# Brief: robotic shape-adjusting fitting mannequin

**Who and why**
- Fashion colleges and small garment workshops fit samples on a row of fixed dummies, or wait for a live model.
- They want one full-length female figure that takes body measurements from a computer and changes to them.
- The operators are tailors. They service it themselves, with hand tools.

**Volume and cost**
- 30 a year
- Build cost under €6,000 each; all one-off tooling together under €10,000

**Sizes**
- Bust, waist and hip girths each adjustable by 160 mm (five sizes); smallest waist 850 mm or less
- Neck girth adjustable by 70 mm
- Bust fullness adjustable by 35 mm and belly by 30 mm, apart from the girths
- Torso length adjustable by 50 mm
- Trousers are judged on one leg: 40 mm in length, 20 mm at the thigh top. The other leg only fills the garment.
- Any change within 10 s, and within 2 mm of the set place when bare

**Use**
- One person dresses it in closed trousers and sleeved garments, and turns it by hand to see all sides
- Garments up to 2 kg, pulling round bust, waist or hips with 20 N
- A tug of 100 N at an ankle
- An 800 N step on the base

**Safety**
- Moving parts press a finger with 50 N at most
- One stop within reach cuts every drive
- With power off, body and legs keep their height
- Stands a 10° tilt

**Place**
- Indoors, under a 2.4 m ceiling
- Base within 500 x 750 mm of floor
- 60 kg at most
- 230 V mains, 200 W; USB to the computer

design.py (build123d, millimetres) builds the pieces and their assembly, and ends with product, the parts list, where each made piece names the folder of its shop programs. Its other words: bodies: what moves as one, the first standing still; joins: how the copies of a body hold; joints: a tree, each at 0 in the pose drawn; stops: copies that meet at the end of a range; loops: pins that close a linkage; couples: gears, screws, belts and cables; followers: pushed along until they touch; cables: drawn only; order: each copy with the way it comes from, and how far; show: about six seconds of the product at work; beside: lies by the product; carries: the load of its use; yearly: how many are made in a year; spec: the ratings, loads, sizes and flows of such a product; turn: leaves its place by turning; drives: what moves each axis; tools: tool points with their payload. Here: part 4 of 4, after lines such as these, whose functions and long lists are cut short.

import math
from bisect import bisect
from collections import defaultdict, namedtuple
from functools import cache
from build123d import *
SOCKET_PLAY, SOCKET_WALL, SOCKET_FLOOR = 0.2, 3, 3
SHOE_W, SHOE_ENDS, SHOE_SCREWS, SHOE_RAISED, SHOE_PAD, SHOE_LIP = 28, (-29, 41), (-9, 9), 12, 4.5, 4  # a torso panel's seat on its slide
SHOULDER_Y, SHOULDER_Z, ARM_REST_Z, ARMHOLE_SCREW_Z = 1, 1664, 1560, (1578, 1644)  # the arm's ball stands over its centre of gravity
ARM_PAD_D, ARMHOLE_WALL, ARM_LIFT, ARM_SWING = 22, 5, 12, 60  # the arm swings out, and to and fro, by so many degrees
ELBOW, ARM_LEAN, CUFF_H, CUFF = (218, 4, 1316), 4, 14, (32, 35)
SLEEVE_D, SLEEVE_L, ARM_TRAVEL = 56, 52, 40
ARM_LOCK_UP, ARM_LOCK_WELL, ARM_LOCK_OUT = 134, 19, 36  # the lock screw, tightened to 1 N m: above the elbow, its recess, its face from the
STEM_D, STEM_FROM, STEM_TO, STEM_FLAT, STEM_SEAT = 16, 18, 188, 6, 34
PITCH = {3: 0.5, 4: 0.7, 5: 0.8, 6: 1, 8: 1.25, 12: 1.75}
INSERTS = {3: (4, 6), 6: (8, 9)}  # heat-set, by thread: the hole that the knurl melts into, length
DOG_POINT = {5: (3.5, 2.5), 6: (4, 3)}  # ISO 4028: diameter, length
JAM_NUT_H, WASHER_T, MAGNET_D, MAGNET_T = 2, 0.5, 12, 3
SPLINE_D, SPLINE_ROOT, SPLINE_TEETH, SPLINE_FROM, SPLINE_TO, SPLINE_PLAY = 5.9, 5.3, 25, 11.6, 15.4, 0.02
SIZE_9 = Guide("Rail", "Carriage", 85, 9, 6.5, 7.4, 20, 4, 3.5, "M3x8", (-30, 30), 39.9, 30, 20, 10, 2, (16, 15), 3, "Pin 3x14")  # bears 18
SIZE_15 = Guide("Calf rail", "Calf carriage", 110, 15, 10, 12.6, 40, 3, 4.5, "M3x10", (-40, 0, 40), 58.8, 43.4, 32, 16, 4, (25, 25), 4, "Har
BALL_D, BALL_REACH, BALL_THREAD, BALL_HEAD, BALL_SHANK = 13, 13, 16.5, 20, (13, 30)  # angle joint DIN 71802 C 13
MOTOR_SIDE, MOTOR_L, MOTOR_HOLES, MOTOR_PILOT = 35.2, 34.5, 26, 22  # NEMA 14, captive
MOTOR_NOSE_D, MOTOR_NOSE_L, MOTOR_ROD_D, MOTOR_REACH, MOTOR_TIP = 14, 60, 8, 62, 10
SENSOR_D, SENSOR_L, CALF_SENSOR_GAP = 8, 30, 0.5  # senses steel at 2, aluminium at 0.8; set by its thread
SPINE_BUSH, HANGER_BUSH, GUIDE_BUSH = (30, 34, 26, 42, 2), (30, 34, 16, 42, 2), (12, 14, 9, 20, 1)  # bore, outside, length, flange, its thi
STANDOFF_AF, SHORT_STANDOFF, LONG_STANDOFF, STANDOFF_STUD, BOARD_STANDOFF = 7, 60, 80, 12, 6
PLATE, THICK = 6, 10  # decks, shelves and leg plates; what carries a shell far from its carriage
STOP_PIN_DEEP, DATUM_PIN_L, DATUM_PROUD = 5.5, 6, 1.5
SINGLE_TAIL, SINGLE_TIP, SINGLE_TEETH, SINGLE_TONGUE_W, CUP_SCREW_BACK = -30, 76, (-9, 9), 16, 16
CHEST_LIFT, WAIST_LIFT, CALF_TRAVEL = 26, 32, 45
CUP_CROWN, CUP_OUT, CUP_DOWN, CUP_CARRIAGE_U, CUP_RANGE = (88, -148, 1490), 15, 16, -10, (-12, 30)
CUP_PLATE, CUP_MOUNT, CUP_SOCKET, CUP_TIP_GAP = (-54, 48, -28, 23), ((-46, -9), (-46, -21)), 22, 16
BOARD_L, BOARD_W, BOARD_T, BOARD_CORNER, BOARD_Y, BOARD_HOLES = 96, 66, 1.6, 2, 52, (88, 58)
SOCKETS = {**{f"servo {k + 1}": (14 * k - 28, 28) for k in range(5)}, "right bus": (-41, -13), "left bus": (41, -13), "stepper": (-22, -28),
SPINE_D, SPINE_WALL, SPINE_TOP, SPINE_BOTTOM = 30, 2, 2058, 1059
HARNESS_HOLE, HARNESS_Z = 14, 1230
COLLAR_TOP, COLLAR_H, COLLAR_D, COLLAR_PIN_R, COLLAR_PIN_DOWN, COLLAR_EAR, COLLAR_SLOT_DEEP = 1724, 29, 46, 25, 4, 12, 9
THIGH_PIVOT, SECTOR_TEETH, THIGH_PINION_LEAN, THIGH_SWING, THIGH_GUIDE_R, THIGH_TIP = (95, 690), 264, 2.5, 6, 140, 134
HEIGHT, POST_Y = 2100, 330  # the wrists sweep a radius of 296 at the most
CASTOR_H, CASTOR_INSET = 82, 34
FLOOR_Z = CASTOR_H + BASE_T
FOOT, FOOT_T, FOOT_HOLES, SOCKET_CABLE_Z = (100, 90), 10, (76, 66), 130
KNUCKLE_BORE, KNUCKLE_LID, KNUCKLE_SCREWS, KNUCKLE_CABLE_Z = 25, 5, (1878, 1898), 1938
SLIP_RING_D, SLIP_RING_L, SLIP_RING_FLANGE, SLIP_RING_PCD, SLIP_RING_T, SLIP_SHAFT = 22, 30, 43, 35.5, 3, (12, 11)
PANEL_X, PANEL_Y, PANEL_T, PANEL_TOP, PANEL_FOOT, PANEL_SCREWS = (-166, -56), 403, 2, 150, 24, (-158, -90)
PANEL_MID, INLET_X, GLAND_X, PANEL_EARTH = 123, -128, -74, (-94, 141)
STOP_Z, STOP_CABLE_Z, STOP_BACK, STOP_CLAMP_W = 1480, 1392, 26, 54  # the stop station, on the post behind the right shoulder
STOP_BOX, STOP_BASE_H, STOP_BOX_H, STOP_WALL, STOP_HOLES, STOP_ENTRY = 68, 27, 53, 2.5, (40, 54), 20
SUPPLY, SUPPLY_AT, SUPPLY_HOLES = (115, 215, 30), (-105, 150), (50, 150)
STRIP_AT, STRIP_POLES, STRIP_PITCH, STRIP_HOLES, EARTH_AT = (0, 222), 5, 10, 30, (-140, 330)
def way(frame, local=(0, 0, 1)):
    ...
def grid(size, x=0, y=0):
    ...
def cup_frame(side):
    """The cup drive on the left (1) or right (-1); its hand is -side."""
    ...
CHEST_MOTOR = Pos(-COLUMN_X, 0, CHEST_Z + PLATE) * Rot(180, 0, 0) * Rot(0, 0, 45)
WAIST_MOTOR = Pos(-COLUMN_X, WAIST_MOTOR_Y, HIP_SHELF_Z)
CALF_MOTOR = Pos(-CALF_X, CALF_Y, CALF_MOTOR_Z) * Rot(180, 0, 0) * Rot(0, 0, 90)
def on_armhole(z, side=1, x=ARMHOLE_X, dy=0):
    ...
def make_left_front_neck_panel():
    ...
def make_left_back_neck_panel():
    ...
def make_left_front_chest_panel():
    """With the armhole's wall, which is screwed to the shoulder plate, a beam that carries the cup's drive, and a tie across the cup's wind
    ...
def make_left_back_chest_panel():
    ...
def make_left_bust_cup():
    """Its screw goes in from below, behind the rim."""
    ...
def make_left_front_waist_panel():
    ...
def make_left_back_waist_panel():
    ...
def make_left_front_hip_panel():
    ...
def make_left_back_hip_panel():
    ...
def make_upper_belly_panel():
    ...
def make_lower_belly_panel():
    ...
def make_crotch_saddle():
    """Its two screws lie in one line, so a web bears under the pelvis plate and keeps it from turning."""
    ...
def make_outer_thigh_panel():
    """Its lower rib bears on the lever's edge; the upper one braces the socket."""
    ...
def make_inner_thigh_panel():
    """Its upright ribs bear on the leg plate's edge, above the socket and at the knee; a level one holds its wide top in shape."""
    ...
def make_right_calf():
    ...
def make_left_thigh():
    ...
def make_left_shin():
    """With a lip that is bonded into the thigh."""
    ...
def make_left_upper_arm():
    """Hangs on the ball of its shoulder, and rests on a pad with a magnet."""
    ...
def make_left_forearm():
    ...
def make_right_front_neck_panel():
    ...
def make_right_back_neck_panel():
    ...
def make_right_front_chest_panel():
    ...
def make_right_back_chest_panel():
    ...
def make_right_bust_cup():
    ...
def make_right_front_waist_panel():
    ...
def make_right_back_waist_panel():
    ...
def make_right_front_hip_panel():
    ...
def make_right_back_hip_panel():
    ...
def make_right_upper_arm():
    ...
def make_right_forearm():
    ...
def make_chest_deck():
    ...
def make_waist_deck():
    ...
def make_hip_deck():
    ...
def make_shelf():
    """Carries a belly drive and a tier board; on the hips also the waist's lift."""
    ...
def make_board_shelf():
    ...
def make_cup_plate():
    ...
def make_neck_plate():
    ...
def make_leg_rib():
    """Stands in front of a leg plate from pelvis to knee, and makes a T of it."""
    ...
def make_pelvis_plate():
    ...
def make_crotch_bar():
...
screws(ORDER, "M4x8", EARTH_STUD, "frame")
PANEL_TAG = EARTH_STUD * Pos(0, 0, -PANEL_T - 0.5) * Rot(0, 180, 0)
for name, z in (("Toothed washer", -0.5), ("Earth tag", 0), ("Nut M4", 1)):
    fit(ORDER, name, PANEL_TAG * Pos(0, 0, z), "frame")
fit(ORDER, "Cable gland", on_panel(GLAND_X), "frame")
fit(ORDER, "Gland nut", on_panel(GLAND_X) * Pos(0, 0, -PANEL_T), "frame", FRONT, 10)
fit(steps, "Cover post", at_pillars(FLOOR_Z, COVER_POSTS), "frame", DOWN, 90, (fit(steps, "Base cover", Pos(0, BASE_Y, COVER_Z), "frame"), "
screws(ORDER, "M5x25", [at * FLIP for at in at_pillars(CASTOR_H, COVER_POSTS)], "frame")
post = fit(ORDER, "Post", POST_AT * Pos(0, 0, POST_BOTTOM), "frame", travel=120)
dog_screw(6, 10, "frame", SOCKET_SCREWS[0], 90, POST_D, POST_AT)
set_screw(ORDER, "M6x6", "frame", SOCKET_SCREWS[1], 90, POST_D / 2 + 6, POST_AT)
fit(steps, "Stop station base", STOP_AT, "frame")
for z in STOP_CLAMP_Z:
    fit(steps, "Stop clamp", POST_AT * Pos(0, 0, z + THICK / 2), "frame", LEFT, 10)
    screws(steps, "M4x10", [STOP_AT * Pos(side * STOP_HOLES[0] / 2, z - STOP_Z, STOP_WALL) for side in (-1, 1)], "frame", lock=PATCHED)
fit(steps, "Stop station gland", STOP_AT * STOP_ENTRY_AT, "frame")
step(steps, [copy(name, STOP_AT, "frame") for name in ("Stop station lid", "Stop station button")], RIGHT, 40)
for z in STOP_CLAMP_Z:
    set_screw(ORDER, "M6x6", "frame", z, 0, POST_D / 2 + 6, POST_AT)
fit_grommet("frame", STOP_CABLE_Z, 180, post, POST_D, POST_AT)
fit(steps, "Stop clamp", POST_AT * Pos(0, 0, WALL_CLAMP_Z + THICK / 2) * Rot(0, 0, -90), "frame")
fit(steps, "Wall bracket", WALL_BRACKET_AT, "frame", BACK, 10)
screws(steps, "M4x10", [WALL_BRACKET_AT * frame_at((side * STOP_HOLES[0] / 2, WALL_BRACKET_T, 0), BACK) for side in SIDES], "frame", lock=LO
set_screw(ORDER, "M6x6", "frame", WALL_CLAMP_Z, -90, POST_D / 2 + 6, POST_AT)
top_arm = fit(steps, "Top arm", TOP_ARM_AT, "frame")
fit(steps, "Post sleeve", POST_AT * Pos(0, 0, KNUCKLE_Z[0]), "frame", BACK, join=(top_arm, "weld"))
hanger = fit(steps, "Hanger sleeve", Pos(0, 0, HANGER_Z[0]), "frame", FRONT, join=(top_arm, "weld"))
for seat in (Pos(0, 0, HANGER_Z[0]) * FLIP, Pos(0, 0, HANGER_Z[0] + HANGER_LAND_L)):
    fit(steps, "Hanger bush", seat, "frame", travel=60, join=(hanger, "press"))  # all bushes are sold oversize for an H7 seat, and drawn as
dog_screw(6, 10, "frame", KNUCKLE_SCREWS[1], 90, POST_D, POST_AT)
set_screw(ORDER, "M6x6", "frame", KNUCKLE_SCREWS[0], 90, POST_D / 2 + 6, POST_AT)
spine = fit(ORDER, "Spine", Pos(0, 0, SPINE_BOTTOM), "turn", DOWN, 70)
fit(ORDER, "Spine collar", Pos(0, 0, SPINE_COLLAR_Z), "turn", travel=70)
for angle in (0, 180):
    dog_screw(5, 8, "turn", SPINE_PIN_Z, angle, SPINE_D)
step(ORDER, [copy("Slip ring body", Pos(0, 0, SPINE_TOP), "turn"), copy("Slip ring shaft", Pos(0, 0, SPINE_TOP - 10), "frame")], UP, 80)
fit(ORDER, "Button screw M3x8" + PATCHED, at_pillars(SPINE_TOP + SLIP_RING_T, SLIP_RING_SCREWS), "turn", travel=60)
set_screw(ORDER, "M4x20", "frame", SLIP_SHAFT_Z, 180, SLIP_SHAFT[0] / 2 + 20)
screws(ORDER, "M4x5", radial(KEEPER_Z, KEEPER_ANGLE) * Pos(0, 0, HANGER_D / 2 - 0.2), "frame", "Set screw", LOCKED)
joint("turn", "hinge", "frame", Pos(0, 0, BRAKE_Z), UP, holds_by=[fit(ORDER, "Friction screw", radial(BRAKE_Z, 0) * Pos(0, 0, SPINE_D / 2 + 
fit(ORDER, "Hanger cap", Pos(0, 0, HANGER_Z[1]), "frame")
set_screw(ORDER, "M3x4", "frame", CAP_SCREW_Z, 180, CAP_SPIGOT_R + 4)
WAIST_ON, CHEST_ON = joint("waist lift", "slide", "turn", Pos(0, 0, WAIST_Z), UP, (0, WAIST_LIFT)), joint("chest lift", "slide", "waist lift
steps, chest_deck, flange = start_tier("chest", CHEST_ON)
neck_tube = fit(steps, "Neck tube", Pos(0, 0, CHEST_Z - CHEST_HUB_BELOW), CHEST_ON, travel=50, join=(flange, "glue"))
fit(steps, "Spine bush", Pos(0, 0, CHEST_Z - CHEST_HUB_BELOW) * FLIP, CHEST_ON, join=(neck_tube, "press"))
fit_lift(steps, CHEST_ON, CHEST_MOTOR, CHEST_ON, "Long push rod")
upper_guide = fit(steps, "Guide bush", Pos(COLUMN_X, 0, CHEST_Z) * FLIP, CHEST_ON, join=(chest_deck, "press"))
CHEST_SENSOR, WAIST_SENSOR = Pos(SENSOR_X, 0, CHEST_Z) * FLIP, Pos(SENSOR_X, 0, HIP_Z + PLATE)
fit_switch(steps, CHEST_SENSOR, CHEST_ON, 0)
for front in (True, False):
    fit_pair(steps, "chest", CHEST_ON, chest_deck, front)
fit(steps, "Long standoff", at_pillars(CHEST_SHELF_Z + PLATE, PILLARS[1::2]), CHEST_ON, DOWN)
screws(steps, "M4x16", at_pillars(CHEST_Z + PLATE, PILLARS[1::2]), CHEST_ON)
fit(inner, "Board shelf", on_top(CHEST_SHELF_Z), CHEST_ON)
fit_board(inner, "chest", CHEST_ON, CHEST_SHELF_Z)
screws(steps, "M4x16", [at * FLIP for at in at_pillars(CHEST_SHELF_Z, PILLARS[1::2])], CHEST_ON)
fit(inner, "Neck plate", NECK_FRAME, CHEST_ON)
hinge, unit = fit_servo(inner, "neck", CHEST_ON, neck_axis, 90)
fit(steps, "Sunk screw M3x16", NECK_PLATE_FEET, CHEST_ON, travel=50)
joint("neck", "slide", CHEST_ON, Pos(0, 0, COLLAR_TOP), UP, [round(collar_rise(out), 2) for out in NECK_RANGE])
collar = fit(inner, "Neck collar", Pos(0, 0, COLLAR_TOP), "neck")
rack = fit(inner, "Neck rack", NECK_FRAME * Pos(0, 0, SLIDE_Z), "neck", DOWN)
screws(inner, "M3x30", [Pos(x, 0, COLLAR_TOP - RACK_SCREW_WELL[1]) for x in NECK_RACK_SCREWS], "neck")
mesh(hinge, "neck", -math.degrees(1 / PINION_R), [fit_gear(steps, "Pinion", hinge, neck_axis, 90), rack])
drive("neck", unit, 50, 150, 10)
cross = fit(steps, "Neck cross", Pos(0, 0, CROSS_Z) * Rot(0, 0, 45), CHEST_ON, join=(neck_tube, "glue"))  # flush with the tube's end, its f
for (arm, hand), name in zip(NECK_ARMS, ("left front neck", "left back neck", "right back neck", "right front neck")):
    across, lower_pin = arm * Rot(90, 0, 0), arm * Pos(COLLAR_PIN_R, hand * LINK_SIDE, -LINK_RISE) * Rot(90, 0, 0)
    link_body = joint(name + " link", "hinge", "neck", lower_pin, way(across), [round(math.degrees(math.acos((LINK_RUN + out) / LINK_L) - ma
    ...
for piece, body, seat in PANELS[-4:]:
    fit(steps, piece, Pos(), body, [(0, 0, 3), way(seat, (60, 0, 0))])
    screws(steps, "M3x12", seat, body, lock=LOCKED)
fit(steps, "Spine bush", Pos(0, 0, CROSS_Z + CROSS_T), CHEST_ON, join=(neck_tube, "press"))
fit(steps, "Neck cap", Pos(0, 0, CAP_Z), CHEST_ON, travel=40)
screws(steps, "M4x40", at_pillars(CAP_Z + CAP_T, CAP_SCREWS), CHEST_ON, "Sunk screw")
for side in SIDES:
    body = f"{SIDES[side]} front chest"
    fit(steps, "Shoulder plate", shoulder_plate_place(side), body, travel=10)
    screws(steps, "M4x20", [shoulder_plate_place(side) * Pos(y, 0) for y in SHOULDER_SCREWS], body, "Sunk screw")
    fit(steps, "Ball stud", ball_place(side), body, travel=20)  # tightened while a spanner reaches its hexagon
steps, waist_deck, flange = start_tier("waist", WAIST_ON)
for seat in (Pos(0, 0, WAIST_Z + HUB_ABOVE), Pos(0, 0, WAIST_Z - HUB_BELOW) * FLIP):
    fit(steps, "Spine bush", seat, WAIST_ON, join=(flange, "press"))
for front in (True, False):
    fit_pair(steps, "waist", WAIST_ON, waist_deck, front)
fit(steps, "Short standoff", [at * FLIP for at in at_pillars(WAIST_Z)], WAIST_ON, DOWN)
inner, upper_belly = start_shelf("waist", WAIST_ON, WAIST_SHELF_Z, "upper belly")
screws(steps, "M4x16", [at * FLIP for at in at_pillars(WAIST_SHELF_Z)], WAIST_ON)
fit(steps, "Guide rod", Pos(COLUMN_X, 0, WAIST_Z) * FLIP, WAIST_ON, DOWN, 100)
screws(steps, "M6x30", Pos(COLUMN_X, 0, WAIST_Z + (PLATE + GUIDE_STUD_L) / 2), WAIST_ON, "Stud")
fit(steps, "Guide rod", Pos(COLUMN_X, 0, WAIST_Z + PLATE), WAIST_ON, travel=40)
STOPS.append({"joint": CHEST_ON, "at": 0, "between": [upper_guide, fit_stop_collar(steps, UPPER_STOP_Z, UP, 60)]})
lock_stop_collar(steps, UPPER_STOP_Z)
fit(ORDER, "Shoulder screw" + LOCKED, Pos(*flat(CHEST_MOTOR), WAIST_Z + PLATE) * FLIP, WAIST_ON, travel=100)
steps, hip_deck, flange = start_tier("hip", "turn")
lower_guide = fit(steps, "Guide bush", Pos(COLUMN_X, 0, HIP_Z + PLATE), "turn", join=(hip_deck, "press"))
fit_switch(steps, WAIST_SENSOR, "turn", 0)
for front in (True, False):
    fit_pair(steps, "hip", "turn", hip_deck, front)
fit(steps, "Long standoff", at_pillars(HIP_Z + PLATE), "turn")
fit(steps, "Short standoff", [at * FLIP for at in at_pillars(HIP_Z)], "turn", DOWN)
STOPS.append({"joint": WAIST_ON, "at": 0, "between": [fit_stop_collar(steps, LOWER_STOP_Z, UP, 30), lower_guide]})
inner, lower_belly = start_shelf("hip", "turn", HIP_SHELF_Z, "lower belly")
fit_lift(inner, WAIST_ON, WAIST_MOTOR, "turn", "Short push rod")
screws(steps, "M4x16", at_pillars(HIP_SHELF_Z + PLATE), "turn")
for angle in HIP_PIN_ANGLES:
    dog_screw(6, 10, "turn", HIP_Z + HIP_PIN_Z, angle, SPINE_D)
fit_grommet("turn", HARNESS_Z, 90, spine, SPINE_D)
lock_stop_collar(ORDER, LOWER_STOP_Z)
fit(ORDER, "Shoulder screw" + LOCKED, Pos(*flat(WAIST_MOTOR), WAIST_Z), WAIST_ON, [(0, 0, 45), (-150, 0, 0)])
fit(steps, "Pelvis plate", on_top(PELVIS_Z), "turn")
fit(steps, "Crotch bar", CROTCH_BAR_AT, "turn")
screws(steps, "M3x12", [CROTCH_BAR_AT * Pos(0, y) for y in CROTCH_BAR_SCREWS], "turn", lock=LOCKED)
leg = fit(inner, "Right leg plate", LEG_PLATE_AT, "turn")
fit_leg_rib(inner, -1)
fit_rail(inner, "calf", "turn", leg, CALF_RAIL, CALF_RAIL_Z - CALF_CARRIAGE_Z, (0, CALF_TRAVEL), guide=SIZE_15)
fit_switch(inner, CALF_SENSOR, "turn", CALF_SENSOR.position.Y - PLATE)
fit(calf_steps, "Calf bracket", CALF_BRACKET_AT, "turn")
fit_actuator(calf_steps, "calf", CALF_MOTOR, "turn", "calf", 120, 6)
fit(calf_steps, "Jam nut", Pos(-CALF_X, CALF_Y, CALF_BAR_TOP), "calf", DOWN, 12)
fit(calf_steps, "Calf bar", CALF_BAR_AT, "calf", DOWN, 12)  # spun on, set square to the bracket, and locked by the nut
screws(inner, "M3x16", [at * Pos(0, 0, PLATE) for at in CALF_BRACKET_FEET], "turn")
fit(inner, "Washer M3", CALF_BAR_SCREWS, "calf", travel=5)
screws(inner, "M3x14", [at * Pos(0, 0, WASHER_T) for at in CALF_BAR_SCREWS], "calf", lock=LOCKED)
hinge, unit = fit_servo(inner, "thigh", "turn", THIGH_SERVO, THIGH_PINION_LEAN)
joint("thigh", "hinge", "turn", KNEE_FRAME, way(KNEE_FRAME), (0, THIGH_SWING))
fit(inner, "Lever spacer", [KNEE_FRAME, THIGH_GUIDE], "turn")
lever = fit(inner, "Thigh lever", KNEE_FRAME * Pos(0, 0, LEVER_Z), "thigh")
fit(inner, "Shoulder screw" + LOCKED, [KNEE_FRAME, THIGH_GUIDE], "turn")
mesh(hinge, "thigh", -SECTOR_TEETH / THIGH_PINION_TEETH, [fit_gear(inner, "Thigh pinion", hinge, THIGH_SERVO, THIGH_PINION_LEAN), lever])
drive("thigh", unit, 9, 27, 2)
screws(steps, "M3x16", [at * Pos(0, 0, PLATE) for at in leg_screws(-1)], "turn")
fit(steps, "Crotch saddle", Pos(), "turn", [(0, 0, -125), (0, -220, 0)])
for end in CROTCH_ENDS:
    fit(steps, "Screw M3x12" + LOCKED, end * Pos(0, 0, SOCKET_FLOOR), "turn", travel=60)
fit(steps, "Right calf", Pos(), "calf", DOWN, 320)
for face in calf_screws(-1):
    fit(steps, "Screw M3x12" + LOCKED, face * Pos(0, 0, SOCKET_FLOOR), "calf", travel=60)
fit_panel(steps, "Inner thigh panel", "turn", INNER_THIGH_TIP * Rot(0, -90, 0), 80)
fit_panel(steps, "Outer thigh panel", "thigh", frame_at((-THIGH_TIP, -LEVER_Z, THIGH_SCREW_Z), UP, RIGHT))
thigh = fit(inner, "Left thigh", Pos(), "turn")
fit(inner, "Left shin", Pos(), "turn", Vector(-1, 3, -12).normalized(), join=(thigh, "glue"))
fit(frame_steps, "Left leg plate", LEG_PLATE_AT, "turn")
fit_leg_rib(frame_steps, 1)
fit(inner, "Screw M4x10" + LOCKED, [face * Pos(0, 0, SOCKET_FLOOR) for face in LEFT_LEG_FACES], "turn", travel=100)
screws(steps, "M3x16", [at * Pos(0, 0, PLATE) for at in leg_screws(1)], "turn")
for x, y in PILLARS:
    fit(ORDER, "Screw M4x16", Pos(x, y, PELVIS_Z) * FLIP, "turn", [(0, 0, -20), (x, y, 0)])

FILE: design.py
# ---------------------------------------------------------------- shells
def fit_arm(steps, side, chest):
    """It snaps on the ball of its shoulder. It swings for a sleeve, gives way to the hips, and comes off under a pull of 60 N before the chest's carriage is overloaded."""
    name, frame, inner, forearm_steps = SIDES[side], Pos(side * ELBOW[0], *ELBOW[1:]) * Rot(0, -side * ARM_LEAN, 0), [], []
    lock, body, forearm = frame * Pos(0, -ARM_LOCK_OUT, ARM_LOCK_UP) * Rot(90, 0, 0), f"{name} arm", f"{name} forearm"
    ball, rest = ball_place(side), on_armhole(ARM_REST_Z, side)
    magnet = fit(steps, "Magnet", rest * Pos(0, 0, -MAGNET_T - 0.2), chest, travel=8, join=(f"{name.title()} front chest panel-1", "glue"))
    upper = fit(inner, f"{name.title()} upper arm", Pos(), body)
    fit(inner, "Ball socket", ball, body, -way(ball), 25, (upper, "glue"))
    joint(body, "ball", chest, ball, LEFT, range={"tilt": [-0.5, 0.5], "lean": sorted((0, side * ARM_LIFT)), "turn": [-ARM_SWING, ARM_SWING]},
          holds_by=[magnet, fit(inner, "Magnet", rest * Pos(0, 0, 0.2), body, -way(rest), 8, (upper, "glue"))])
    FOLLOWERS.append({"joint": body + ".lean", "between": [f"{forearm.capitalize()}-1", f"{name.title()} front hip panel-1"], "toward": -side})
    fit(inner, "Insert M6", lock, body, join=(upper, "press"))
    stem = fit(forearm_steps, "Arm stem", frame * Pos(0, 0, STEM_FROM), forearm, travel=50, join=(fit(forearm_steps, forearm.capitalize(), Pos(), forearm), "glue"))
    group(inner, forearm, forearm_steps, -way(frame), 200)
    screw = screws(inner, "M6x30", lock, body, "Set screw")
    joint(forearm, "slide", body, frame, -way(frame), (0, ARM_TRAVEL), holds_by=[screw, stem])
    STOPS.extend({"joint": forearm, "at": end, "between": [stem, screw]} for end in (0, ARM_TRAVEL))
    group(steps, body, inner, (side, 0, 0), 60)


def fit_cup(steps, side, body, chest_panel):
    name, frame, hand, inner = f"{SIDES[side]} cup", cup_frame(side), -side, []
    mounts = [frame * Pos(u, hand * v) * FLIP for u, v in CUP_MOUNT]
    fit(steps, "Insert M3", mounts, body, travel=12, join=(chest_panel, "press"))
    cup_plate = fit(inner, "Cup plate", frame if hand > 0 else frame * Pos(0, 0, -PLATE) * FLIP, body)
    tip = fit_single(inner, name, body, cup_plate, frame, hand, False, CUP_CARRIAGE_U, CUP_RANGE)
    group(steps, name + " drive", inner, [way(frame, (0, 0, -20)), way(frame, (-150, 0, 0))])
    screws(steps, "M3x12", [at * Pos(0, 0, PLATE) for at in mounts], body, lock=LOCKED)
    fit(steps, f"{SIDES[side].title()} bust cup", Pos(), name, way(frame, LEFT), 90)
    screws(steps, "M3x10", tip * Pos(-CUP_SCREW_BACK, -hand * (SINGLE_TONGUE_W / 2 + SOCKET_PLAY + SOCKET_WALL)) * Rot(hand * 90, 0, 0), name, lock=LOCKED)

for piece, body, screw in sorted(PANELS, key=lambda each: each[1].endswith("front chest")):
    if body.endswith("front chest"):
        steps, side = [], 1 if body.startswith("left") else -1
        fit_cup(steps, side, body, fit(steps, piece, Pos(), body))
        group(ORDER, body, steps, way(screw), 220)
        screws(ORDER, "M4x12", [on_armhole(z, side) for z in ARMHOLE_SCREW_Z], body, "Sunk screw", LOCKED)
    else:
        fit(ORDER, piece, Pos(), body, way(screw), 120)
    fit(ORDER, "Screw M4x10" + LOCKED, screw * Pos(0, 0, SHOE_PAD), body, travel=60)
for belly in (upper_belly, lower_belly):
    fit_panel(ORDER, *belly)
for side in SIDES:
    fit_arm(ORDER, side, f"{SIDES[side]} front chest")
fit(ORDER, "Cord connector", on_panel(INLET_X), "frame", join=("Mains inlet-1", "press"))
PLUG_AT, ADAPTER_AT = Pos(-141.5, 750), Pos(GLAND_X, 710)  # drawn straight back, through the wall's place; in use the cords turn aside before it
fit(ORDER, "Mains plug", PLUG_AT, "frame")
fit(ORDER, "USB adapter", ADAPTER_AT, "frame")


# ================================================================ cables: two cords, the red leads in the gaps, and the rest
def cable(d, finish, *runs):
    """Each run is a body and the corners of the way on it, which are rounded to over three diameters. Between two runs the cable hangs in a free loop."""
    through = []
    for body, *corners in runs:
        points = [Vector(corner) for corner in corners]
        ways = [(b - a).normalized() for a, b in zip(points, points[1:])]
        marks = [(points[0], ways[0])]
        for point, before, after in zip(points[1:], ways, ways[1:]):
            reach = 3.1 * d * math.tan(math.radians(before.get_angle(after)) / 2)
            marks += [(point - before * reach, before), (point + after * reach, after)]
        marks.append((points[-1], ways[-1]))
        through += [[body, xyz(point), xyz(heading)] for k, (point, heading) in enumerate(marks) if k == 0 or (point - marks[k - 1][0]).length > 1]
    return {"d": d, "finish": finish, "through": through}


def leaving(frame, length):
    return frame.position, (frame * Pos(0, 0, length)).position


def plugged(tier, socket_name, rise):
    """The last two corners of a lead that comes down into a board's socket."""
    return leaving(BOARDS[tier][1] * Pos(*SOCKETS[socket_name], BOARD_T), rise)[::-1]


def servo_lead(name, tier, number, *corners):
    body, frame = SERVO_LEADS[name]
    return cable(1.6, "red plastic", (body, *leaving(frame, 8), *corners, *plugged(tier, f"servo {number}", 18)))


def cup_lead(side, number):
    body, frame = SERVO_LEADS[f"{SIDES[side]} cup"]
    return cable(1.6, "red plastic", (body, *leaving(frame, 8), (side * 27, -88, 1477), (side * 26, -76, 1470), (side * 26, -76, 1462)),
                 (CHEST_ON, (side * 26, -8, 1462), (side * 26, -8, 1470), (side * 30, 16, 1511), *plugged("chest", f"servo {number}", 18)))


def from_motor(face, side):
    return leaving(face * Pos(side * MOTOR_SIDE / 2, 0, 6.5 - MOTOR_L) * Rot(0, side * 90, 0), 13)


def from_sensor(face):
    return leaving(face * Pos(0, 0, -SENSOR_L) * FLIP, 13)


def ahead(point, dx):
    return point, Vector(point) + (dx, 0, 0)


SUPPLY_END, SUPPLY_Z, INLET_END, POLE_Z = SUPPLY_AT[1] + SUPPLY[1] / 2 - 2, FLOOR_Z + 14, PANEL_Y - 24, FLOOR_Z + 9
POLES, STRIP_END = [STRIP_AT[0] + STRIP_PITCH * (k - STRIP_POLES // 2) for k in range(STRIP_POLES)], STRIP_AT[1] + 9  # RS-485 A and B, 0 V, 24 V after the stop, 24 V before it
CORD_X, TAG_END = INLET_X + INLET_SOCKET[0], (EARTH_AT[0], EARTH_AT[1] + 15, FLOOR_Z + 1)
PANEL_TAG_END, STOP_GLAND_X = (PANEL_TAG * Pos(0, 15, 1)).position, -STOP_BACK - STOP_BASE_H / 2
BASE_CABLES = [
    cable(6.5, "black rubber", ("frame", (CORD_X, PANEL_Y + 52, PANEL_MID), (CORD_X, 500, PANEL_MID), (CORD_X, 550, 3.3), (CORD_X, 630, 3.3), (CORD_X, 680, 10), (PLUG_AT * Pos(0, -24, 10)).position)),
    cable(4, "black rubber", ("frame", (ADAPTER_AT * Pos(0, -23, 4.5)).position, (GLAND_X, 650, 4.5), (GLAND_X, 590, 2.1), (GLAND_X, 510, 2.1), (GLAND_X, 460, PANEL_MID), (GLAND_X, 375, PANEL_MID),
                              (-40, 322, PANEL_MID), (-34, 284, 118), (POLES[0], 256, POLE_Z), (POLES[0], STRIP_END, POLE_Z))),
    *(cable(2.4, finish, ("frame", (x, INLET_END, PANEL_MID), (x, 340, PANEL_MID), (x, 290, SUPPLY_Z), (x, SUPPLY_END, SUPPLY_Z))) for x, finish in ((-113, "brown plastic"), (-123, "blue plastic"))),
    cable(2.4, "green plastic", ("frame", (CORD_X, INLET_END, PANEL_MID), (CORD_X, 366, PANEL_MID), (-140, 352, 102), TAG_END)),
    cable(2.4, "green plastic", ("frame", TAG_END, (-134, 343, 106), (-133, 300, SUPPLY_Z), (-133, SUPPLY_END, SUPPLY_Z))),
    cable(2.4, "green plastic", ("frame", PANEL_TAG_END, PANEL_TAG_END - (0, 0, 14), (-96, 365, 108), (-125, 350, 100), TAG_END)),
    cable(3, "red plastic", ("frame", (-85, SUPPLY_END, SUPPLY_Z), (-85, 280, SUPPLY_Z), (-50, 276, 96), (POLES[4], 262, 96), (POLES[4], 244, POLE_Z), (POLES[4], STRIP_END, POLE_Z))),
    cable(3, "black plastic", ("frame", (-70, SUPPLY_END, SUPPLY_Z), (-70, 270, SUPPLY_Z), (-40, 262, 96), (POLES[2], 252, 96), (POLES[2], 238, POLE_Z), (POLES[2], STRIP_END, POLE_Z))),
    cable(6, "grey plastic", ("frame", (POLES[3] + STRIP_PITCH / 2, STRIP_END - 4, POLE_Z), (POLES[3] + STRIP_PITCH / 2, 246, 108), (50, 280, SOCKET_CABLE_Z), (50, POST_Y, SOCKET_CABLE_Z), (0, POST_Y, SOCKET_CABLE_Z), (5, POST_Y, STOP_CABLE_Z),
                              (STOP_GLAND_X, POST_Y, STOP_CABLE_Z), (STOP_GLAND_X, POST_Y, STOP_Z - 14)))]
HARNESS = [
    cable(6, "grey plastic", ("frame", (0, STRIP_AT[1] - 9, POLE_Z), (0, 190, POLE_Z), (0, 190, 142), (0, 277, SOCKET_CABLE_Z), (-2, POST_Y + 6, SOCKET_CABLE_Z), (-2, POST_Y + 6, KNUCKLE_CABLE_Z - 10),
                              (0, 40, SLIP_SHAFT_Z - 5), (0, SLIP_SHAFT[0] / 2, SLIP_SHAFT_Z))),
    cable(6, "grey plastic", ("turn", (0, 0, SPINE_TOP - SLIP_RING_L), (0, -4, 1900), (0, -4, HARNESS_Z), (0, 39, HARNESS_Z), *plugged("hip", "right bus", 35.4))),
    cable(5, "grey plastic", ("turn", *plugged("hip", "left bus", 28)[::-1], (80, 39, 1222.6)), (WAIST_ON, (80, 39, 1298.6), *plugged("waist", "left bus", 24))),
    cable(5, "grey plastic", (WAIST_ON, *plugged("waist", "right bus", 20)[::-1], (-36, 72, 1298), (-27, 76, 1330), *ahead((-42, 46, 1404), -17)), (CHEST_ON, (-70, 39, 1536.6), *plugged("chest", "right bus", 28)))]
LEADS = [
    cable(3, "black plastic", (CHEST_ON, *from_motor(CHEST_MOTOR, -1), (-88, 43, 1616), (-81, 51, 1580), *plugged("chest", "stepper", 22))),
    cable(3, "black plastic", (CHEST_ON, *from_sensor(CHEST_SENSOR), (96, 34, 1618), (82, 51, 1582), *plugged("chest", "home", 22))),
    cable(3, "black plastic", ("turn", *from_motor(WAIST_MOTOR, -1), (-88, 5, 1183), *ahead((-77, -10, 1205), -13)), (WAIST_ON, *ahead((-90, -10, 1297), 13), (-61, 7, 1298), *plugged("waist", "stepper", 22))),
    cable(3, "black plastic", ("turn", *from_sensor(WAIST_SENSOR), (84, 48, 1064), (83, 48, 1117), *ahead((77, 14, 1205), 13)), (WAIST_ON, *ahead((90, 14, 1297), -13), *plugged("waist", "home", 22))),
    cable(3, "black plastic", ("turn", *from_motor(CALF_MOTOR, -1), (-76, 62, 1030), (-82, 74, 1130), (-82, 16, 1196), *plugged("hip", "stepper", 22))),
    cable(3, "black plastic", ("turn", *from_sensor(CALF_SENSOR), (-58, -48, 960), (-81, -52, 1040), (-83, -52, 1150), (-80, -42, 1196), (-50, 20, 1214), *plugged("hip", "home", 22))),
    cup_lead(-1, 1), servo_lead("back chest", "chest", 2, (8, 60, 1606)), servo_lead("front chest", "chest", 3, (35, 46, 1550)), servo_lead("neck", "chest", 4, (40, 53, 1686), (30, 76, 1601)), cup_lead(1, 5),
    servo_lead("back waist", "waist", 1, (-35, 17, 1302)), servo_lead("front waist", "waist", 2, (-29, 79, 1315)), servo_lead("upper belly", "waist", 4, (20, 0, 1239), (28, 95, 1259)),
    servo_lead("thigh", "hip", 1, (-98, 38, 888), (-43, 99, 1173)), servo_lead("back hip", "hip", 2, (-13, 62, 1075), (-13, 93, 1191)), servo_lead("front hip", "hip", 3, (-20, 92, 1182)),
    servo_lead("lower belly", "hip", 4, (29, 32, 1162), (28, 94, 1180))]


def copies(name, piece):
    return [place * piece for place in PLACES[name]]


if __name__ == "__main__":
    assembly = Compound(children=[
        *copies("Base plate", make_base_plate()),  # Base plate
        *copies("Castor body", make_castor_body()),  # Castor body
        *copies("Castor dial", make_castor_dial()),  # Castor dial
        *copies("Castor foot", make_castor_foot()),  # Castor foot
        *copies("Castor wheel", make_castor_wheel()),  # Castor wheel
        *copies("Nut M12", make_nut(12)),  # Nut M12
        *copies("Socket foot", make_socket_foot()),  # Socket foot
        *copies("Post socket", make_post_socket()),  # Post socket
        *copies("Screw M8x20", make_cap_screw(8, 20)),  # Screw M8x20
        *copies("Grommet", make_grommet()),  # Grommet
        *copies("Power supply", make_supply()),  # Power supply
        *copies("Screw M4x14", make_cap_screw(4, 14)),  # Screw M4x14
        *copies("Terminal strip", make_terminal_strip()),  # Terminal strip
        *copies("Screw M3x12, thread lock", make_cap_screw(3, 12)),  # Screw M3x12, thread lock
        *copies("Earth tag", make_earth_tag()),  # Earth tag
        *copies("Toothed washer", make_toothed_washer()),  # Toothed washer
        *copies("Screw M4x8", make_cap_screw(4, 8)),  # Screw M4x8
        *copies("Rear panel", make_rear_panel()),  # Rear panel
        *copies("Screw M4x8, thread lock", make_cap_screw(4, 8)),  # Screw M4x8, thread lock
        *copies("Mains inlet", make_inlet()),  # Mains inlet
        *copies("Screw M3x8", make_cap_screw(3, 8)),  # Screw M3x8
        *copies("Nut M3", make_nut(3)),  # Nut M3
        *copies("Nut M4", make_nut(4)),  # Nut M4
        *copies("Cable gland", make_gland()),  # Cable gland
        *copies("Gland nut", make_gland_nut()),  # Gland nut
        *copies("Base cover", make_base_cover()),  # Base cover
        *copies("Cover post", make_cover_post()),  # Cover post
        *copies("Screw M5x25", make_cap_screw(5, 25)),  # Screw M5x25
        *copies("Post", make_post()),  # Post
        *copies("Dog screw M6x10", make_dog_screw(6, 10)),  # Dog screw M6x10
        *copies("Set screw M6x6", make_set_screw(6, 6)),  # Set screw M6x6
        *copies("Stop station base", make_stop_base()),  # Stop station base
        *copies("Stop clamp", make_stop_clamp()),  # Stop clamp
        *copies("Screw M4x10, nylon patch", make_cap_screw(4, 10)),  # Screw M4x10, nylon patch
        *copies("Stop station gland", make_stop_gland()),  # Stop station gland
        *copies("Stop station lid", make_stop_lid()),  # Stop station lid
        *copies("Stop station button", make_stop_button()),  # Stop station button
        *copies("Wall bracket", make_wall_bracket()),  # Wall bracket
        *copies("Top arm", make_top_arm()),  # Top arm
        *copies("Post sleeve", make_post_sleeve()),  # Post sleeve
        *copies("Hanger sleeve", make_hanger_sleeve()),  # Hanger sleeve
        *copies("Hanger bush", make_bush(HANGER_BUSH)),  # Hanger bush
        *copies("Spine", make_spine()),  # Spine
        *copies("Spine collar", make_spine_collar()),  # Spine collar
        *copies("Dog screw M5x8", make_dog_screw(5, 8)),  # Dog screw M5x8
        *copies("Slip ring body", make_slip_ring_body()),  # Slip ring body
        *copies("Slip ring shaft", make_slip_ring_shaft()),  # Slip ring shaft
        *copies("Button screw M3x8, nylon patch", make_button_screw(8)),  # Button screw M3x8, nylon patch
        *copies("Set screw M4x5, thread lock", make_set_screw(4, 5)),  # Set screw M4x5, thread lock
        *copies("Set screw M4x20", make_set_screw(4, 20)),  # Set screw M4x20
        *copies("Friction screw", make_set_screw(5, 12)),  # Friction screw
        *copies("Hanger cap", make_hanger_cap()),  # Hanger cap
        *copies("Set screw M3x4", make_set_screw(3, 4)),  # Set screw M3x4
        *copies("Chest deck", make_chest_deck()),  # Chest deck
        *copies("Chest flange", make_chest_flange()),  # Chest flange
        *copies("Screw M3x10", make_cap_screw(3, 10)),  # Screw M3x10
        *copies("Spine bush", make_bush(SPINE_BUSH)),  # Spine bush
        *copies("Guide bush", make_bush(GUIDE_BUSH)),  # Guide bush
        *copies("Home switch", make_home_switch()),  # Home switch
        *copies("Switch nut", make_switch_nut()),  # Switch nut
        *copies("Servo case", make_servo_case()),  # Servo case
        *copies("Servo output", make_servo_output()),  # Servo output
        *copies("Rail", make_rail()),  # Rail
        *copies("Carriage", make_carriage()),  # Carriage
        *copies("Pin 3x14", make_pin(14)),  # Pin 3x14
        *copies("Pin 3x6", make_pin(DATUM_PIN_L)),  # Pin 3x6
        *copies("Drive gear", make_drive_gear()),  # Drive gear
        *copies("Gear screw, thread lock", make_gear_screw()),  # Gear screw, thread lock
        *copies("Idler gear", make_idler_gear()),  # Idler gear
        *copies("Shoulder screw, thread lock", make_shoulder_screw()),  # Shoulder screw, thread lock
        *copies("Chest slide", make_chest_slide()),  # Chest slide
        *copies("Shoulder slide", make_shoulder_slide()),  # Shoulder slide
        *copies("Panel shoe", make_panel_shoe()),  # Panel shoe
        *copies("Shoulder plate", make_shoulder_plate()),  # Shoulder plate
        *copies("Sunk screw M4x20", make_sunk_screw(4, 20)),  # Sunk screw M4x20
        *copies("Long standoff", make_standoff(4, STANDOFF_AF, LONG_STANDOFF, 0)),  # Long standoff
        *copies("Screw M4x16", make_cap_screw(4, 16)),  # Screw M4x16
        *copies("Board shelf", make_board_shelf()),  # Board shelf
        *copies("Board standoff", make_standoff(3, 5.5, BOARD_STANDOFF, 6)),  # Board standoff
        *copies("Tier board", make_tier_board()),  # Tier board
        *copies("Screw M3x6", make_cap_screw(3, 6)),  # Screw M3x6
        *copies("Neck tube", make_neck_tube()),  # Neck tube
        *copies("Neck plate", make_neck_plate()),  # Neck plate
        *copies("Sunk screw M3x16", make_sunk_screw(3, 16)),  # Sunk screw M3x16
        *copies("Neck collar", make_neck_collar()),  # Neck collar
        *copies("Neck rack", make_neck_rack()),  # Neck rack
        *copies("Screw M3x30", make_cap_screw(3, 30)),  # Screw M3x30
        *copies("Pinion", make_pinion()),  # Pinion
        *copies("Neck cross", make_neck_cross()),  # Neck cross
        *copies("Neck link", make_neck_link()),  # Neck link
        *copies("Knurled pin", make_pin(COLLAR_EAR)),  # Knurled pin
        *copies("Neck slider", make_neck_slider()),  # Neck slider
        *copies("Pin 3x16", make_pin(16)),  # Pin 3x16
        *copies("Pin 3x8", make_pin(8)),  # Pin 3x8
        *copies("Left front neck panel", make_left_front_neck_panel()),  # Left front neck panel
        *copies("Left back neck panel", make_left_back_neck_panel()),  # Left back neck panel
        *copies("Right back neck panel", make_right_back_neck_panel()),  # Right back neck panel
        *copies("Right front neck panel", make_right_front_neck_panel()),  # Right front neck panel
        *copies("Neck cap", make_neck_cap()),  # Neck cap
        *copies("Sunk screw M4x40", make_sunk_screw(4, 40)),  # Sunk screw M4x40
        *copies("Waist deck", make_waist_deck()),  # Waist deck
        *copies("Waist flange", make_waist_flange()),  # Waist flange
        *copies("Waist slide", make_waist_slide()),  # Waist slide
        *copies("Short standoff", make_standoff(4, STANDOFF_AF, SHORT_STANDOFF, STANDOFF_STUD)),  # Short standoff
        *copies("Shelf", make_shelf()),  # Shelf
        *copies("Straight slide", make_straight_slide()),  # Straight slide
        *copies("Screw M3x8, thread lock", make_cap_screw(3, 8)),  # Screw M3x8, thread lock
        *copies("Guide rod", make_guide_rod()),  # Guide rod
        *copies("Stud M6x30", make_stud(6, 30)),  # Stud M6x30
        *copies("Stop collar", make_stop_collar()),  # Stop collar
        *copies("Set screw M5x12", make_set_screw(5, 12)),  # Set screw M5x12
        *copies("Hip deck", make_hip_deck()),  # Hip deck
        *copies("Hip flange", make_hip_flange()),  # Hip flange
        *copies("Hip slide", make_hip_slide()),  # Hip slide
        *copies("Actuator case", make_actuator_case()),  # Actuator case
        *copies("Actuator rod", make_actuator_rod()),  # Actuator rod
        *copies("Short push rod", make_short_push_rod()),  # Short push rod
        *copies("Long push rod", make_long_push_rod()),  # Long push rod
        *copies("Pelvis plate", make_pelvis_plate()),  # Pelvis plate
        *copies("Crotch bar", make_crotch_bar()),  # Crotch bar
        *copies("Calf bar", make_calf_bar()),  # Calf bar
        *copies("Right leg plate", make_right_leg_plate()),  # Right leg plate
        *copies("Leg rib", make_leg_rib()),  # Leg rib
        *copies("Calf rail", make_rail(SIZE_15)),  # Calf rail
        *copies("Calf carriage", make_carriage(SIZE_15)),  # Calf carriage
        *copies("Hardened pin 3x18", make_pin(18)),  # Hardened pin 3x18
        *copies("Calf bracket", make_calf_bracket()),  # Calf bracket
        *copies("Jam nut", make_jam_nut()),  # Jam nut
        *copies("Washer M3", make_washer()),  # Washer M3
        *copies("Screw M3x14, thread lock", make_cap_screw(3, 14)),  # Screw M3x14, thread lock
        *copies("Screw M3x16", make_cap_screw(3, 16)),  # Screw M3x16
        *copies("Lever spacer", make_lever_spacer()),  # Lever spacer
        *copies("Thigh lever", make_thigh_lever()),  # Thigh lever
        *copies("Thigh pinion", make_thigh_pinion()),  # Thigh pinion
        *copies("Crotch saddle", make_crotch_saddle()),  # Crotch saddle
        *copies("Right calf", make_right_calf()),  # Right calf
        *copies("Inner thigh panel", make_inner_thigh_panel()),  # Inner thigh panel
        *copies("Outer thigh panel", make_outer_thigh_panel()),  # Outer thigh panel
        *copies("Left thigh", make_left_thigh()),  # Left thigh
        *copies("Left shin", make_left_shin()),  # Left shin
        *copies("Left leg plate", make_left_leg_plate()),  # Left leg plate
        *copies("Screw M4x10, thread lock", make_cap_screw(4, 10)),  # Screw M4x10, thread lock
        *copies("Left back chest panel", make_left_back_chest_panel()),  # Left back chest panel
        *copies("Right back chest panel", make_right_back_chest_panel()),  # Right back chest panel
        *copies("Right front waist panel", make_right_front_waist_panel()),  # Right front waist panel
        *copies("Left front waist panel", make_left_front_waist_panel()),  # Left front waist panel
        *copies("Right back waist panel", make_right_back_waist_panel()),  # Right back waist panel
        *copies("Left back waist panel", make_left_back_waist_panel()),  # Left back waist panel
        *copies("Right front hip panel", make_right_front_hip_panel()),  # Right front hip panel
        *copies("Left front hip panel", make_left_front_hip_panel()),  # Left front hip panel
        *copies("Right back hip panel", make_right_back_hip_panel()),  # Right back hip panel
        *copies("Left back hip panel", make_left_back_hip_panel()),  # Left back hip panel
        *copies("Left front chest panel", make_left_front_chest_panel()),  # Left front chest panel
        *copies("Sunk screw M4x12, thread lock", make_sunk_screw(4, 12)),  # Sunk screw M4x12, thread lock
        *copies("Ball stud", make_ball_stud()),  # Ball stud
        *copies("Ball socket", make_ball_socket()),  # Ball socket
        *copies("Magnet", make_magnet()),  # Magnet
        *copies("Left upper arm", make_left_upper_arm()),  # Left upper arm

        *copies("Insert M6", make_insert(6)),  # Insert M6
        *copies("Left forearm", make_left_forearm()),  # Left forearm
        *copies("Arm stem", make_arm_stem()),  # Arm stem
        *copies("Set screw M6x30", make_set_screw(6, 30)),  # Set screw M6x30
        *copies("Insert M3", make_insert(3)),  # Insert M3
        *copies("Cup plate", make_cup_plate()),  # Cup plate
        *copies("Left bust cup", make_left_bust_cup()),  # Left bust cup
        *copies("Screw M3x10, thread lock", make_cap_screw(3, 10)),  # Screw M3x10, thread lock
        *copies("Right front chest panel", make_right_front_chest_panel()),  # Right front chest panel
        *copies("Right upper arm", make_right_upper_arm()),  # Right upper arm
        *copies("Right forearm", make_right_forearm()),  # Right forearm
        *copies("Right bust cup", make_right_bust_cup()),  # Right bust cup
        *copies("Upper belly panel", make_upper_belly_panel()),  # Upper belly panel
        *copies("Lower belly panel", make_lower_belly_panel()),  # Lower belly panel
        *copies("Cord connector", make_cord_connector()),  # Cord connector
        *copies("Mains plug", make_mains_plug()),  # Mains plug
        *copies("USB adapter", make_usb_adapter()),  # USB adapter
    ])


def made(material, finish, *names, **more):
    return {name: {"folder": name.lower().replace(" ", "_"), "material": material, "finish": finish, **more} for name in names}


def bought(what, material, finish, grams, *threads):
    return {"bought": what, "material": material, "finish": finish, "grams": grams, **({"threads": list(threads)} if threads else {})}


def thread(d, z0, z1, at=(0, 0), male=False, pitch=None):
    return {"male": male, "d": d, "pitch": pitch or PITCH[d], "from": [*at, z0], "to": [*at, z1]}


def standard(name):
    kind, size = name.removesuffix(LOCKED).removesuffix(PATCHED).rsplit(" ", 1)
    return {"bought": {"Screw": "ISO4762", "Sunk screw": "ISO10642", "Button screw": "ISO7380", "Set screw": "ISO4026", "Stud": "ROD", "Pin": "ISO2338"}[kind] + " " + size}


SKIN_PAINT, ALUMINIUM, STEEL, STAINLESS = "#c5cce0 paint", "aluminium 6061-T6", "mild steel S235", "stainless steel 304"
SHELLS = [name for name in PLACES if name.startswith(("Left", "Right", "Upper", "Lower", "Inner", "Outer", "Crotch saddle")) and not name.endswith("plate")]
SERVO_NAME = "serial bus servo, standard size, steel gears, 270 deg, 4 N m, 7.4 V, 3 A stalled, with torque limit and feedback of position, load and temperature"
RAIL_NAME, CALF_RAIL_NAME = "profile rail and carriage miniature 9, long, 85 long, 2.55 kN", "profile rail and carriage miniature 15, long, 110 long, 6.37 kN"
ACTUATOR_NAME, SLIP_RING_NAME = "captive stepper linear actuator NEMA 14, 24 V drive, 0.6 A, 50 mm stroke, 150 N", "capsule slip ring 22 mm, 4 ways, 10 A"
BALL_NAME, CASTOR_NAME = "angle joint DIN 71802 C 13, M8, whose snap ring lets go at 60 N", "levelling castor, 42 mm wheel, M12 stem, 250 kg"
STOP_NAME = "emergency stop station 68 x 68, 40 mm head, latching, 2 NC, 10 A"
PIECES = {
    **made("PA12", SKIN_PAINT, *SHELLS),
    **made(ALUMINIUM, "aluminium", "Chest deck", "Waist deck", "Hip deck", "Shelf", "Board shelf", "Cup plate", "Neck plate", "Pelvis plate", "Crotch bar", "Right leg plate", "Left leg plate", "Leg rib", "Calf bar",
           "Calf bracket", "Panel shoe", "Shoulder plate", "Stop clamp", "Shoulder slide", "Chest slide", "Waist slide", "Hip slide", "Straight slide", "Neck rack", "Thigh lever", "Neck slider", "Neck link",
           "Neck cross", "Neck tube", "Chest flange", "Waist flange", "Hip flange", "Spine collar", "Neck cap", "Arm stem", "Long push rod", "Short push rod"),
    **made("brass C360", "brass", "Drive gear", "Pinion", "Thigh pinion"),
    **made("acetal (POM)", "black plastic", "Idler gear", "Neck collar", "Lever spacer"),
    **made(STAINLESS, "polished stainless steel", "Spine", "Post", "Guide rod", "Hanger cap"),
    **made(STEEL, "zinc steel", "Stop collar", "Wall bracket"),
    **made("galvanised steel DX51D", "zinc steel", "Rear panel"),
    **made(STEEL, "white paint", "Top arm", "Post sleeve", "Hanger sleeve"),
    **made(STEEL, SKIN_PAINT, "Base plate", "Socket foot", "Post socket"),
    **made("ABS V0", SKIN_PAINT, "Base cover"),
    **made("ABS", "white plastic", "Cover post"),
    **made("FR4", "green plastic", "Tier board"),
    **{name: standard(name) for name in PLACES if name.startswith(("Screw", "Sunk screw", "Button screw", "Set screw", "Stud", "Pin "))},
    "Insert M3": {"bought": f"INSERT M3x{INSERTS[3][1]}"},
    "Insert M6": bought("heat-set insert M6 x 9, 8.7 over its knurl, for a hole of 8.0", "brass", "brass", 2, thread(6, 0, -INSERTS[6][1])),
    **{f"Dog screw M{d}x{length}": bought(f"dog point set screw M{d} x {length}, ISO 4028, 45H", "steel", "black steel", grams, thread(d, 0, DOG_POINT[d][1] - length, male=True)) for d, length, grams in ((5, 8, 0.8), (6, 10, 1.5))},
    "Hardened pin 3x18": bought("hardened dowel pin 3 m6 x 18, ISO 8734 A", "bearing steel", "ground steel", 1),
    "Knurled pin": bought("knurled pin 3 x 12, knurled over 4 at one end", "stainless steel", "stainless steel", 0.7),
    "Nut M3": {"bought": "ISO4032 M3"},
    "Nut M4": {"bought": "ISO4032 M4"},
    "Jam nut": {"bought": "ISO4035 M4"},
    "Washer M3": {"bought": "ISO7089 M3"},
    "Magnet": {"bought": f"MAGNET {MAGNET_D}x{MAGNET_T}"},
    "Ball stud": bought(BALL_NAME, "steel", "zinc steel", 20, thread(8, -BALL_REACH, -BALL_REACH - BALL_THREAD, male=True)),
    "Ball socket": bought(BALL_NAME, "steel", "zinc steel", 33),
    "Nut M12": {"bought": "ISO4035 M12"},
    "Grommet": bought("rubber sleeve grommet for a 14 mm hole, bore 10", "rubber", "black rubber", 0.8),
    "Switch nut": {"bought": "ISO4035 M8x1"},
    "Cable gland": {"bought": "GLAND M12"},
    "Gland nut": bought("gland lock nut M12 x 1.5", "pa6", "black plastic", 1, thread(12, 0, -5, pitch=1.5)),
    "Servo case": bought(SERVO_NAME, "pa6, glass-filled", "black plastic", 68),
    "Servo output": bought(SERVO_NAME, "brass", "brass", 1.2, thread(3, SPLINE_TO, SPLINE_TO - 5.5)),
    "Gear screw" + LOCKED: bought("flanged button head screw M3 x 5, ISO 7380-2", "steel", "black steel", 0.5, thread(3, 0, -5, male=True)),
    "Shoulder screw" + LOCKED: bought("shoulder screw 6 x 16, M5, ISO 7379, 12.9", "steel", "black steel", 7.3, thread(5, 0, -9.5, male=True)),
    "Friction screw": bought("nylon-tipped set screw M5 x 12", "steel", "black steel", 1.2, thread(5, 0, -10.8, male=True)),
    "Rail": bought(RAIL_NAME, "bearing steel", "ground steel", 32),
    "Calf rail": bought(CALF_RAIL_NAME, "bearing steel", "ground steel", 117),
    **{guide.carriage: bought(name, "bearing steel", "ground steel", grams, *(thread(3, guide.top, guide.top - guide.deep, at) for at in grid(guide.pattern)))
       for guide, name, grams in ((SIZE_9, RAIL_NAME, 26), (SIZE_15, CALF_RAIL_NAME, 92))},
    "Actuator case": bought(ACTUATOR_NAME, "steel", "black steel", 175, *(thread(3, 0, -4.5, at) for at in grid((MOTOR_HOLES,) * 2))),
    "Actuator rod": bought(ACTUATOR_NAME, "stainless steel", "stainless steel", 22, thread(4, MOTOR_REACH + MOTOR_TIP, MOTOR_REACH, male=True)),
    "Home switch": bought("inductive proximity switch M8 x 30, flush, 2 mm, NPN, 10 to 30 V", "brass", "nickel", 12, thread(8, 0, 4 - SENSOR_L, male=True, pitch=1)),
    "Spine bush": bought("flanged plain bush 30 x 34 x 26, flange 42, plastic", "pom", "grey plastic", 9),
    "Guide bush": bought("flanged plain bush 12 x 14 x 9, flange 20, plastic", "pom", "grey plastic", 0.7),
    "Hanger bush": bought("flanged composite bush 30 x 34 x 16, flange 42", "steel", "tin", 32),
    "Slip ring body": bought(SLIP_RING_NAME, "pc", "black plastic", 24),
    "Slip ring shaft": bought(SLIP_RING_NAME, "pc", "black plastic", 6),
    "Short standoff": bought("male-female hexagon standoff M4 x 60 + 12, 7 across flats, brass", "brass", "nickel", 21, thread(4, SHORT_STANDOFF, SHORT_STANDOFF - 12), thread(4, 0, -STANDOFF_STUD, male=True)),
    "Long standoff": bought("hexagon standoff M4 x 80, 7 across flats, brass", "brass", "nickel", 26, thread(4, LONG_STANDOFF, LONG_STANDOFF - 12), thread(4, 0, 12)),
    "Board standoff": bought("male-female hexagon standoff M3 x 6 + 6, 5.5 across flats, brass", "brass", "brass", 1.4, thread(3, BOARD_STANDOFF, 1), thread(3, 0, -6, male=True)),
    "Castor body": bought(CASTOR_NAME, "aluminium", "white paint", 430, thread(12, CASTOR_H + 15, CASTOR_H, male=True)),
    "Castor dial": bought(CASTOR_NAME, "pa6", "#6e2a26 plastic", 30),
    "Castor foot": bought(CASTOR_NAME, "pa6", "white plastic", 50),
    "Castor wheel": bought(CASTOR_NAME, "pa6", "black plastic", 35),
    "Power supply": bought("enclosed switching power supply, 230 V in, 24 V 200 W out", "aluminium", "aluminium", 660, *(thread(4, 0, 5, at) for at in grid(SUPPLY_HOLES))),
    "Mains inlet": bought("mains inlet IEC 60320 C14 with rocker switch and fuse, 250 V 10 A", "pa6", "black plastic", 28),
    "Cord connector": bought("mains cord 3 x 0.75 mm2: its IEC C13 connector", "pvc", "black plastic", 35),
    "Mains plug": bought("mains cord 3 x 0.75 mm2: its fused BS 1363 plug", "pvc", "black plastic", 55),
    "USB adapter": bought("USB to RS-485 lead: its plug with the converter", "abs", "black plastic", 12),
    "Stop station base": bought(STOP_NAME, "abs", "grey plastic", 41, {**thread(STOP_ENTRY, 0, 0, pitch=1.5), "from": xyz(STOP_ENTRY_AT.position), "to": xyz((STOP_ENTRY_AT * Pos(0, 0, -9)).position)}),
    "Stop station lid": bought(STOP_NAME, "abs", "yellow plastic", 40),
    "Stop station button": bought(STOP_NAME, "pa6", "red plastic", 58),
    "Stop station gland": bought("cable gland M20 x 1.5, for 6 to 12 mm", "pa6", "grey plastic", 9, thread(STOP_ENTRY, 0, -8, male=True, pitch=1.5)),
    "Terminal strip": bought("barrier terminal strip, 5 poles, 2.5 mm2, 20 A", "pa6", "black plastic", 17),
    "Toothed washer": bought("toothed lock washer M4, DIN 6798 A", "spring steel", "zinc steel", 0.1),
    "Earth tag": bought("earth ring tag M4", "copper", "tin", 1),
}

product = {
    "name": "Robotic fitting mannequin, female, full body",
    "yearly": 30,
    "pieces": PIECES,
    "bodies": dict(BODIES),
    "joins": JOINS,
    "joints": JOINTS,
    "stops": STOPS,
    "loops": LOOPS,
    "couples": COUPLES,
    "followers": FOLLOWERS,
    "drives": DRIVES,
    "tools": [{"on": f"{SIDES[side].title()} front chest panel-1", "at": [side * 130, 0, 1703], "payload_kg": 1} for side in SIDES],  # a garment on the shoulders
    "carries": [{"on": ["Left front chest panel-1", "Right front chest panel-1"], "newtons": 20}],
    # Rails
    #   230 V, 1.1 A: cord, switched inlet with a T 2.5 A fuse, supply. Earth goes to the tag on the base plate, and from there to the supply's case and the rear panel's stud.
    #   24 V, 8.3 A: supply, terminal strip, a lead of 2 x 1.5 mm2 to the stop station and back (it cuts every drive), harness of 2 x 1.5 mm2 and a pair, slip ring (10 A), hip board; on to waist and chest boards in 0.75 mm2 (JST VH, 10 A).
    #   Each board taps it through T 4 A for its converters, T 1 A for its stepper driver and a resettable 0.1 A for its home switch.
    #   7.4 V, 3 x 5 A on each board: three step-down converters, off until the controller runs; two servos on one at most (1.5 A each at their torque limit; JST XH, 3 A).
    #   5 V, 0.1 A on each board: a regulator for the controller, the RS-485 transceiver and the stepper driver's logic.
    # Drives and sensors. Each servo has its driver and encoder inside, and a flat lead of three cores (7.4 V, 0 V, data); the actuators' screws (5.6 x 1.2 lead) hold without current, so there are no brakes; no fan.
    #   chest board: servo 1 right cup, 2 back pair, 3 front pair, 4 neck, 5 left cup; stepper (TMC2209, 0.6 A a phase, set over its UART) chest lift; home: its switch
    #   waist board: servo 1 back pair, 2 front pair, 4 upper belly; stepper waist lift; home: its switch
    #   hip board: servo 1 thigh, 2 back pair, 3 front pair, 4 lower belly; stepper calf; home: its switch
    #   a tight garment: each servo reports position, load and temperature; one that stops short is backed off and reported, and the controller can switch the converters off
    #   closing seams: the servos' torque limit is 0.5 N m, which is 35 N in a side seam and 42 N at a belly or cup; the neck's is 0.35 N m, which is 46 N in its seams at the largest size; the calf rises on a quarter of the current, with 40 N, and stops on a stall;
    #   commands: USB adapter, data lead, terminal strip, the harness's pair, all three boards; each keeps its address in its controller
    "cables": [*BASE_CABLES, *HARNESS, *LEADS],
    "order": ORDER,
    "beside": ["Mains plug-1", "USB adapter-1"],
    "show": [{"move": {"waist lift": WAIST_LIFT, "chest lift": CHEST_LIFT, "calf": CALF_TRAVEL, "left forearm": 30, "right forearm": 30}, "seconds": 1.5},
             {"move": {**{each["joint"]: 26 for each in DRIVES if each["joint"].endswith(("chest", "waist", "hip", "belly", "cup"))}, "neck": 9, "thigh": THIGH_SWING}, "seconds": 2},
             {"move": {"turn": 120}, "seconds": 1.5},
             {"move": {**{each["joint"]: 0 for each in DRIVES}, "left forearm": 0, "right forearm": 0, "turn": 0}, "seconds": 2}],
    "spec": {"size": [None, None, HEIGHT], "grams": 52000, "volts": 230, "watts": 200},
}
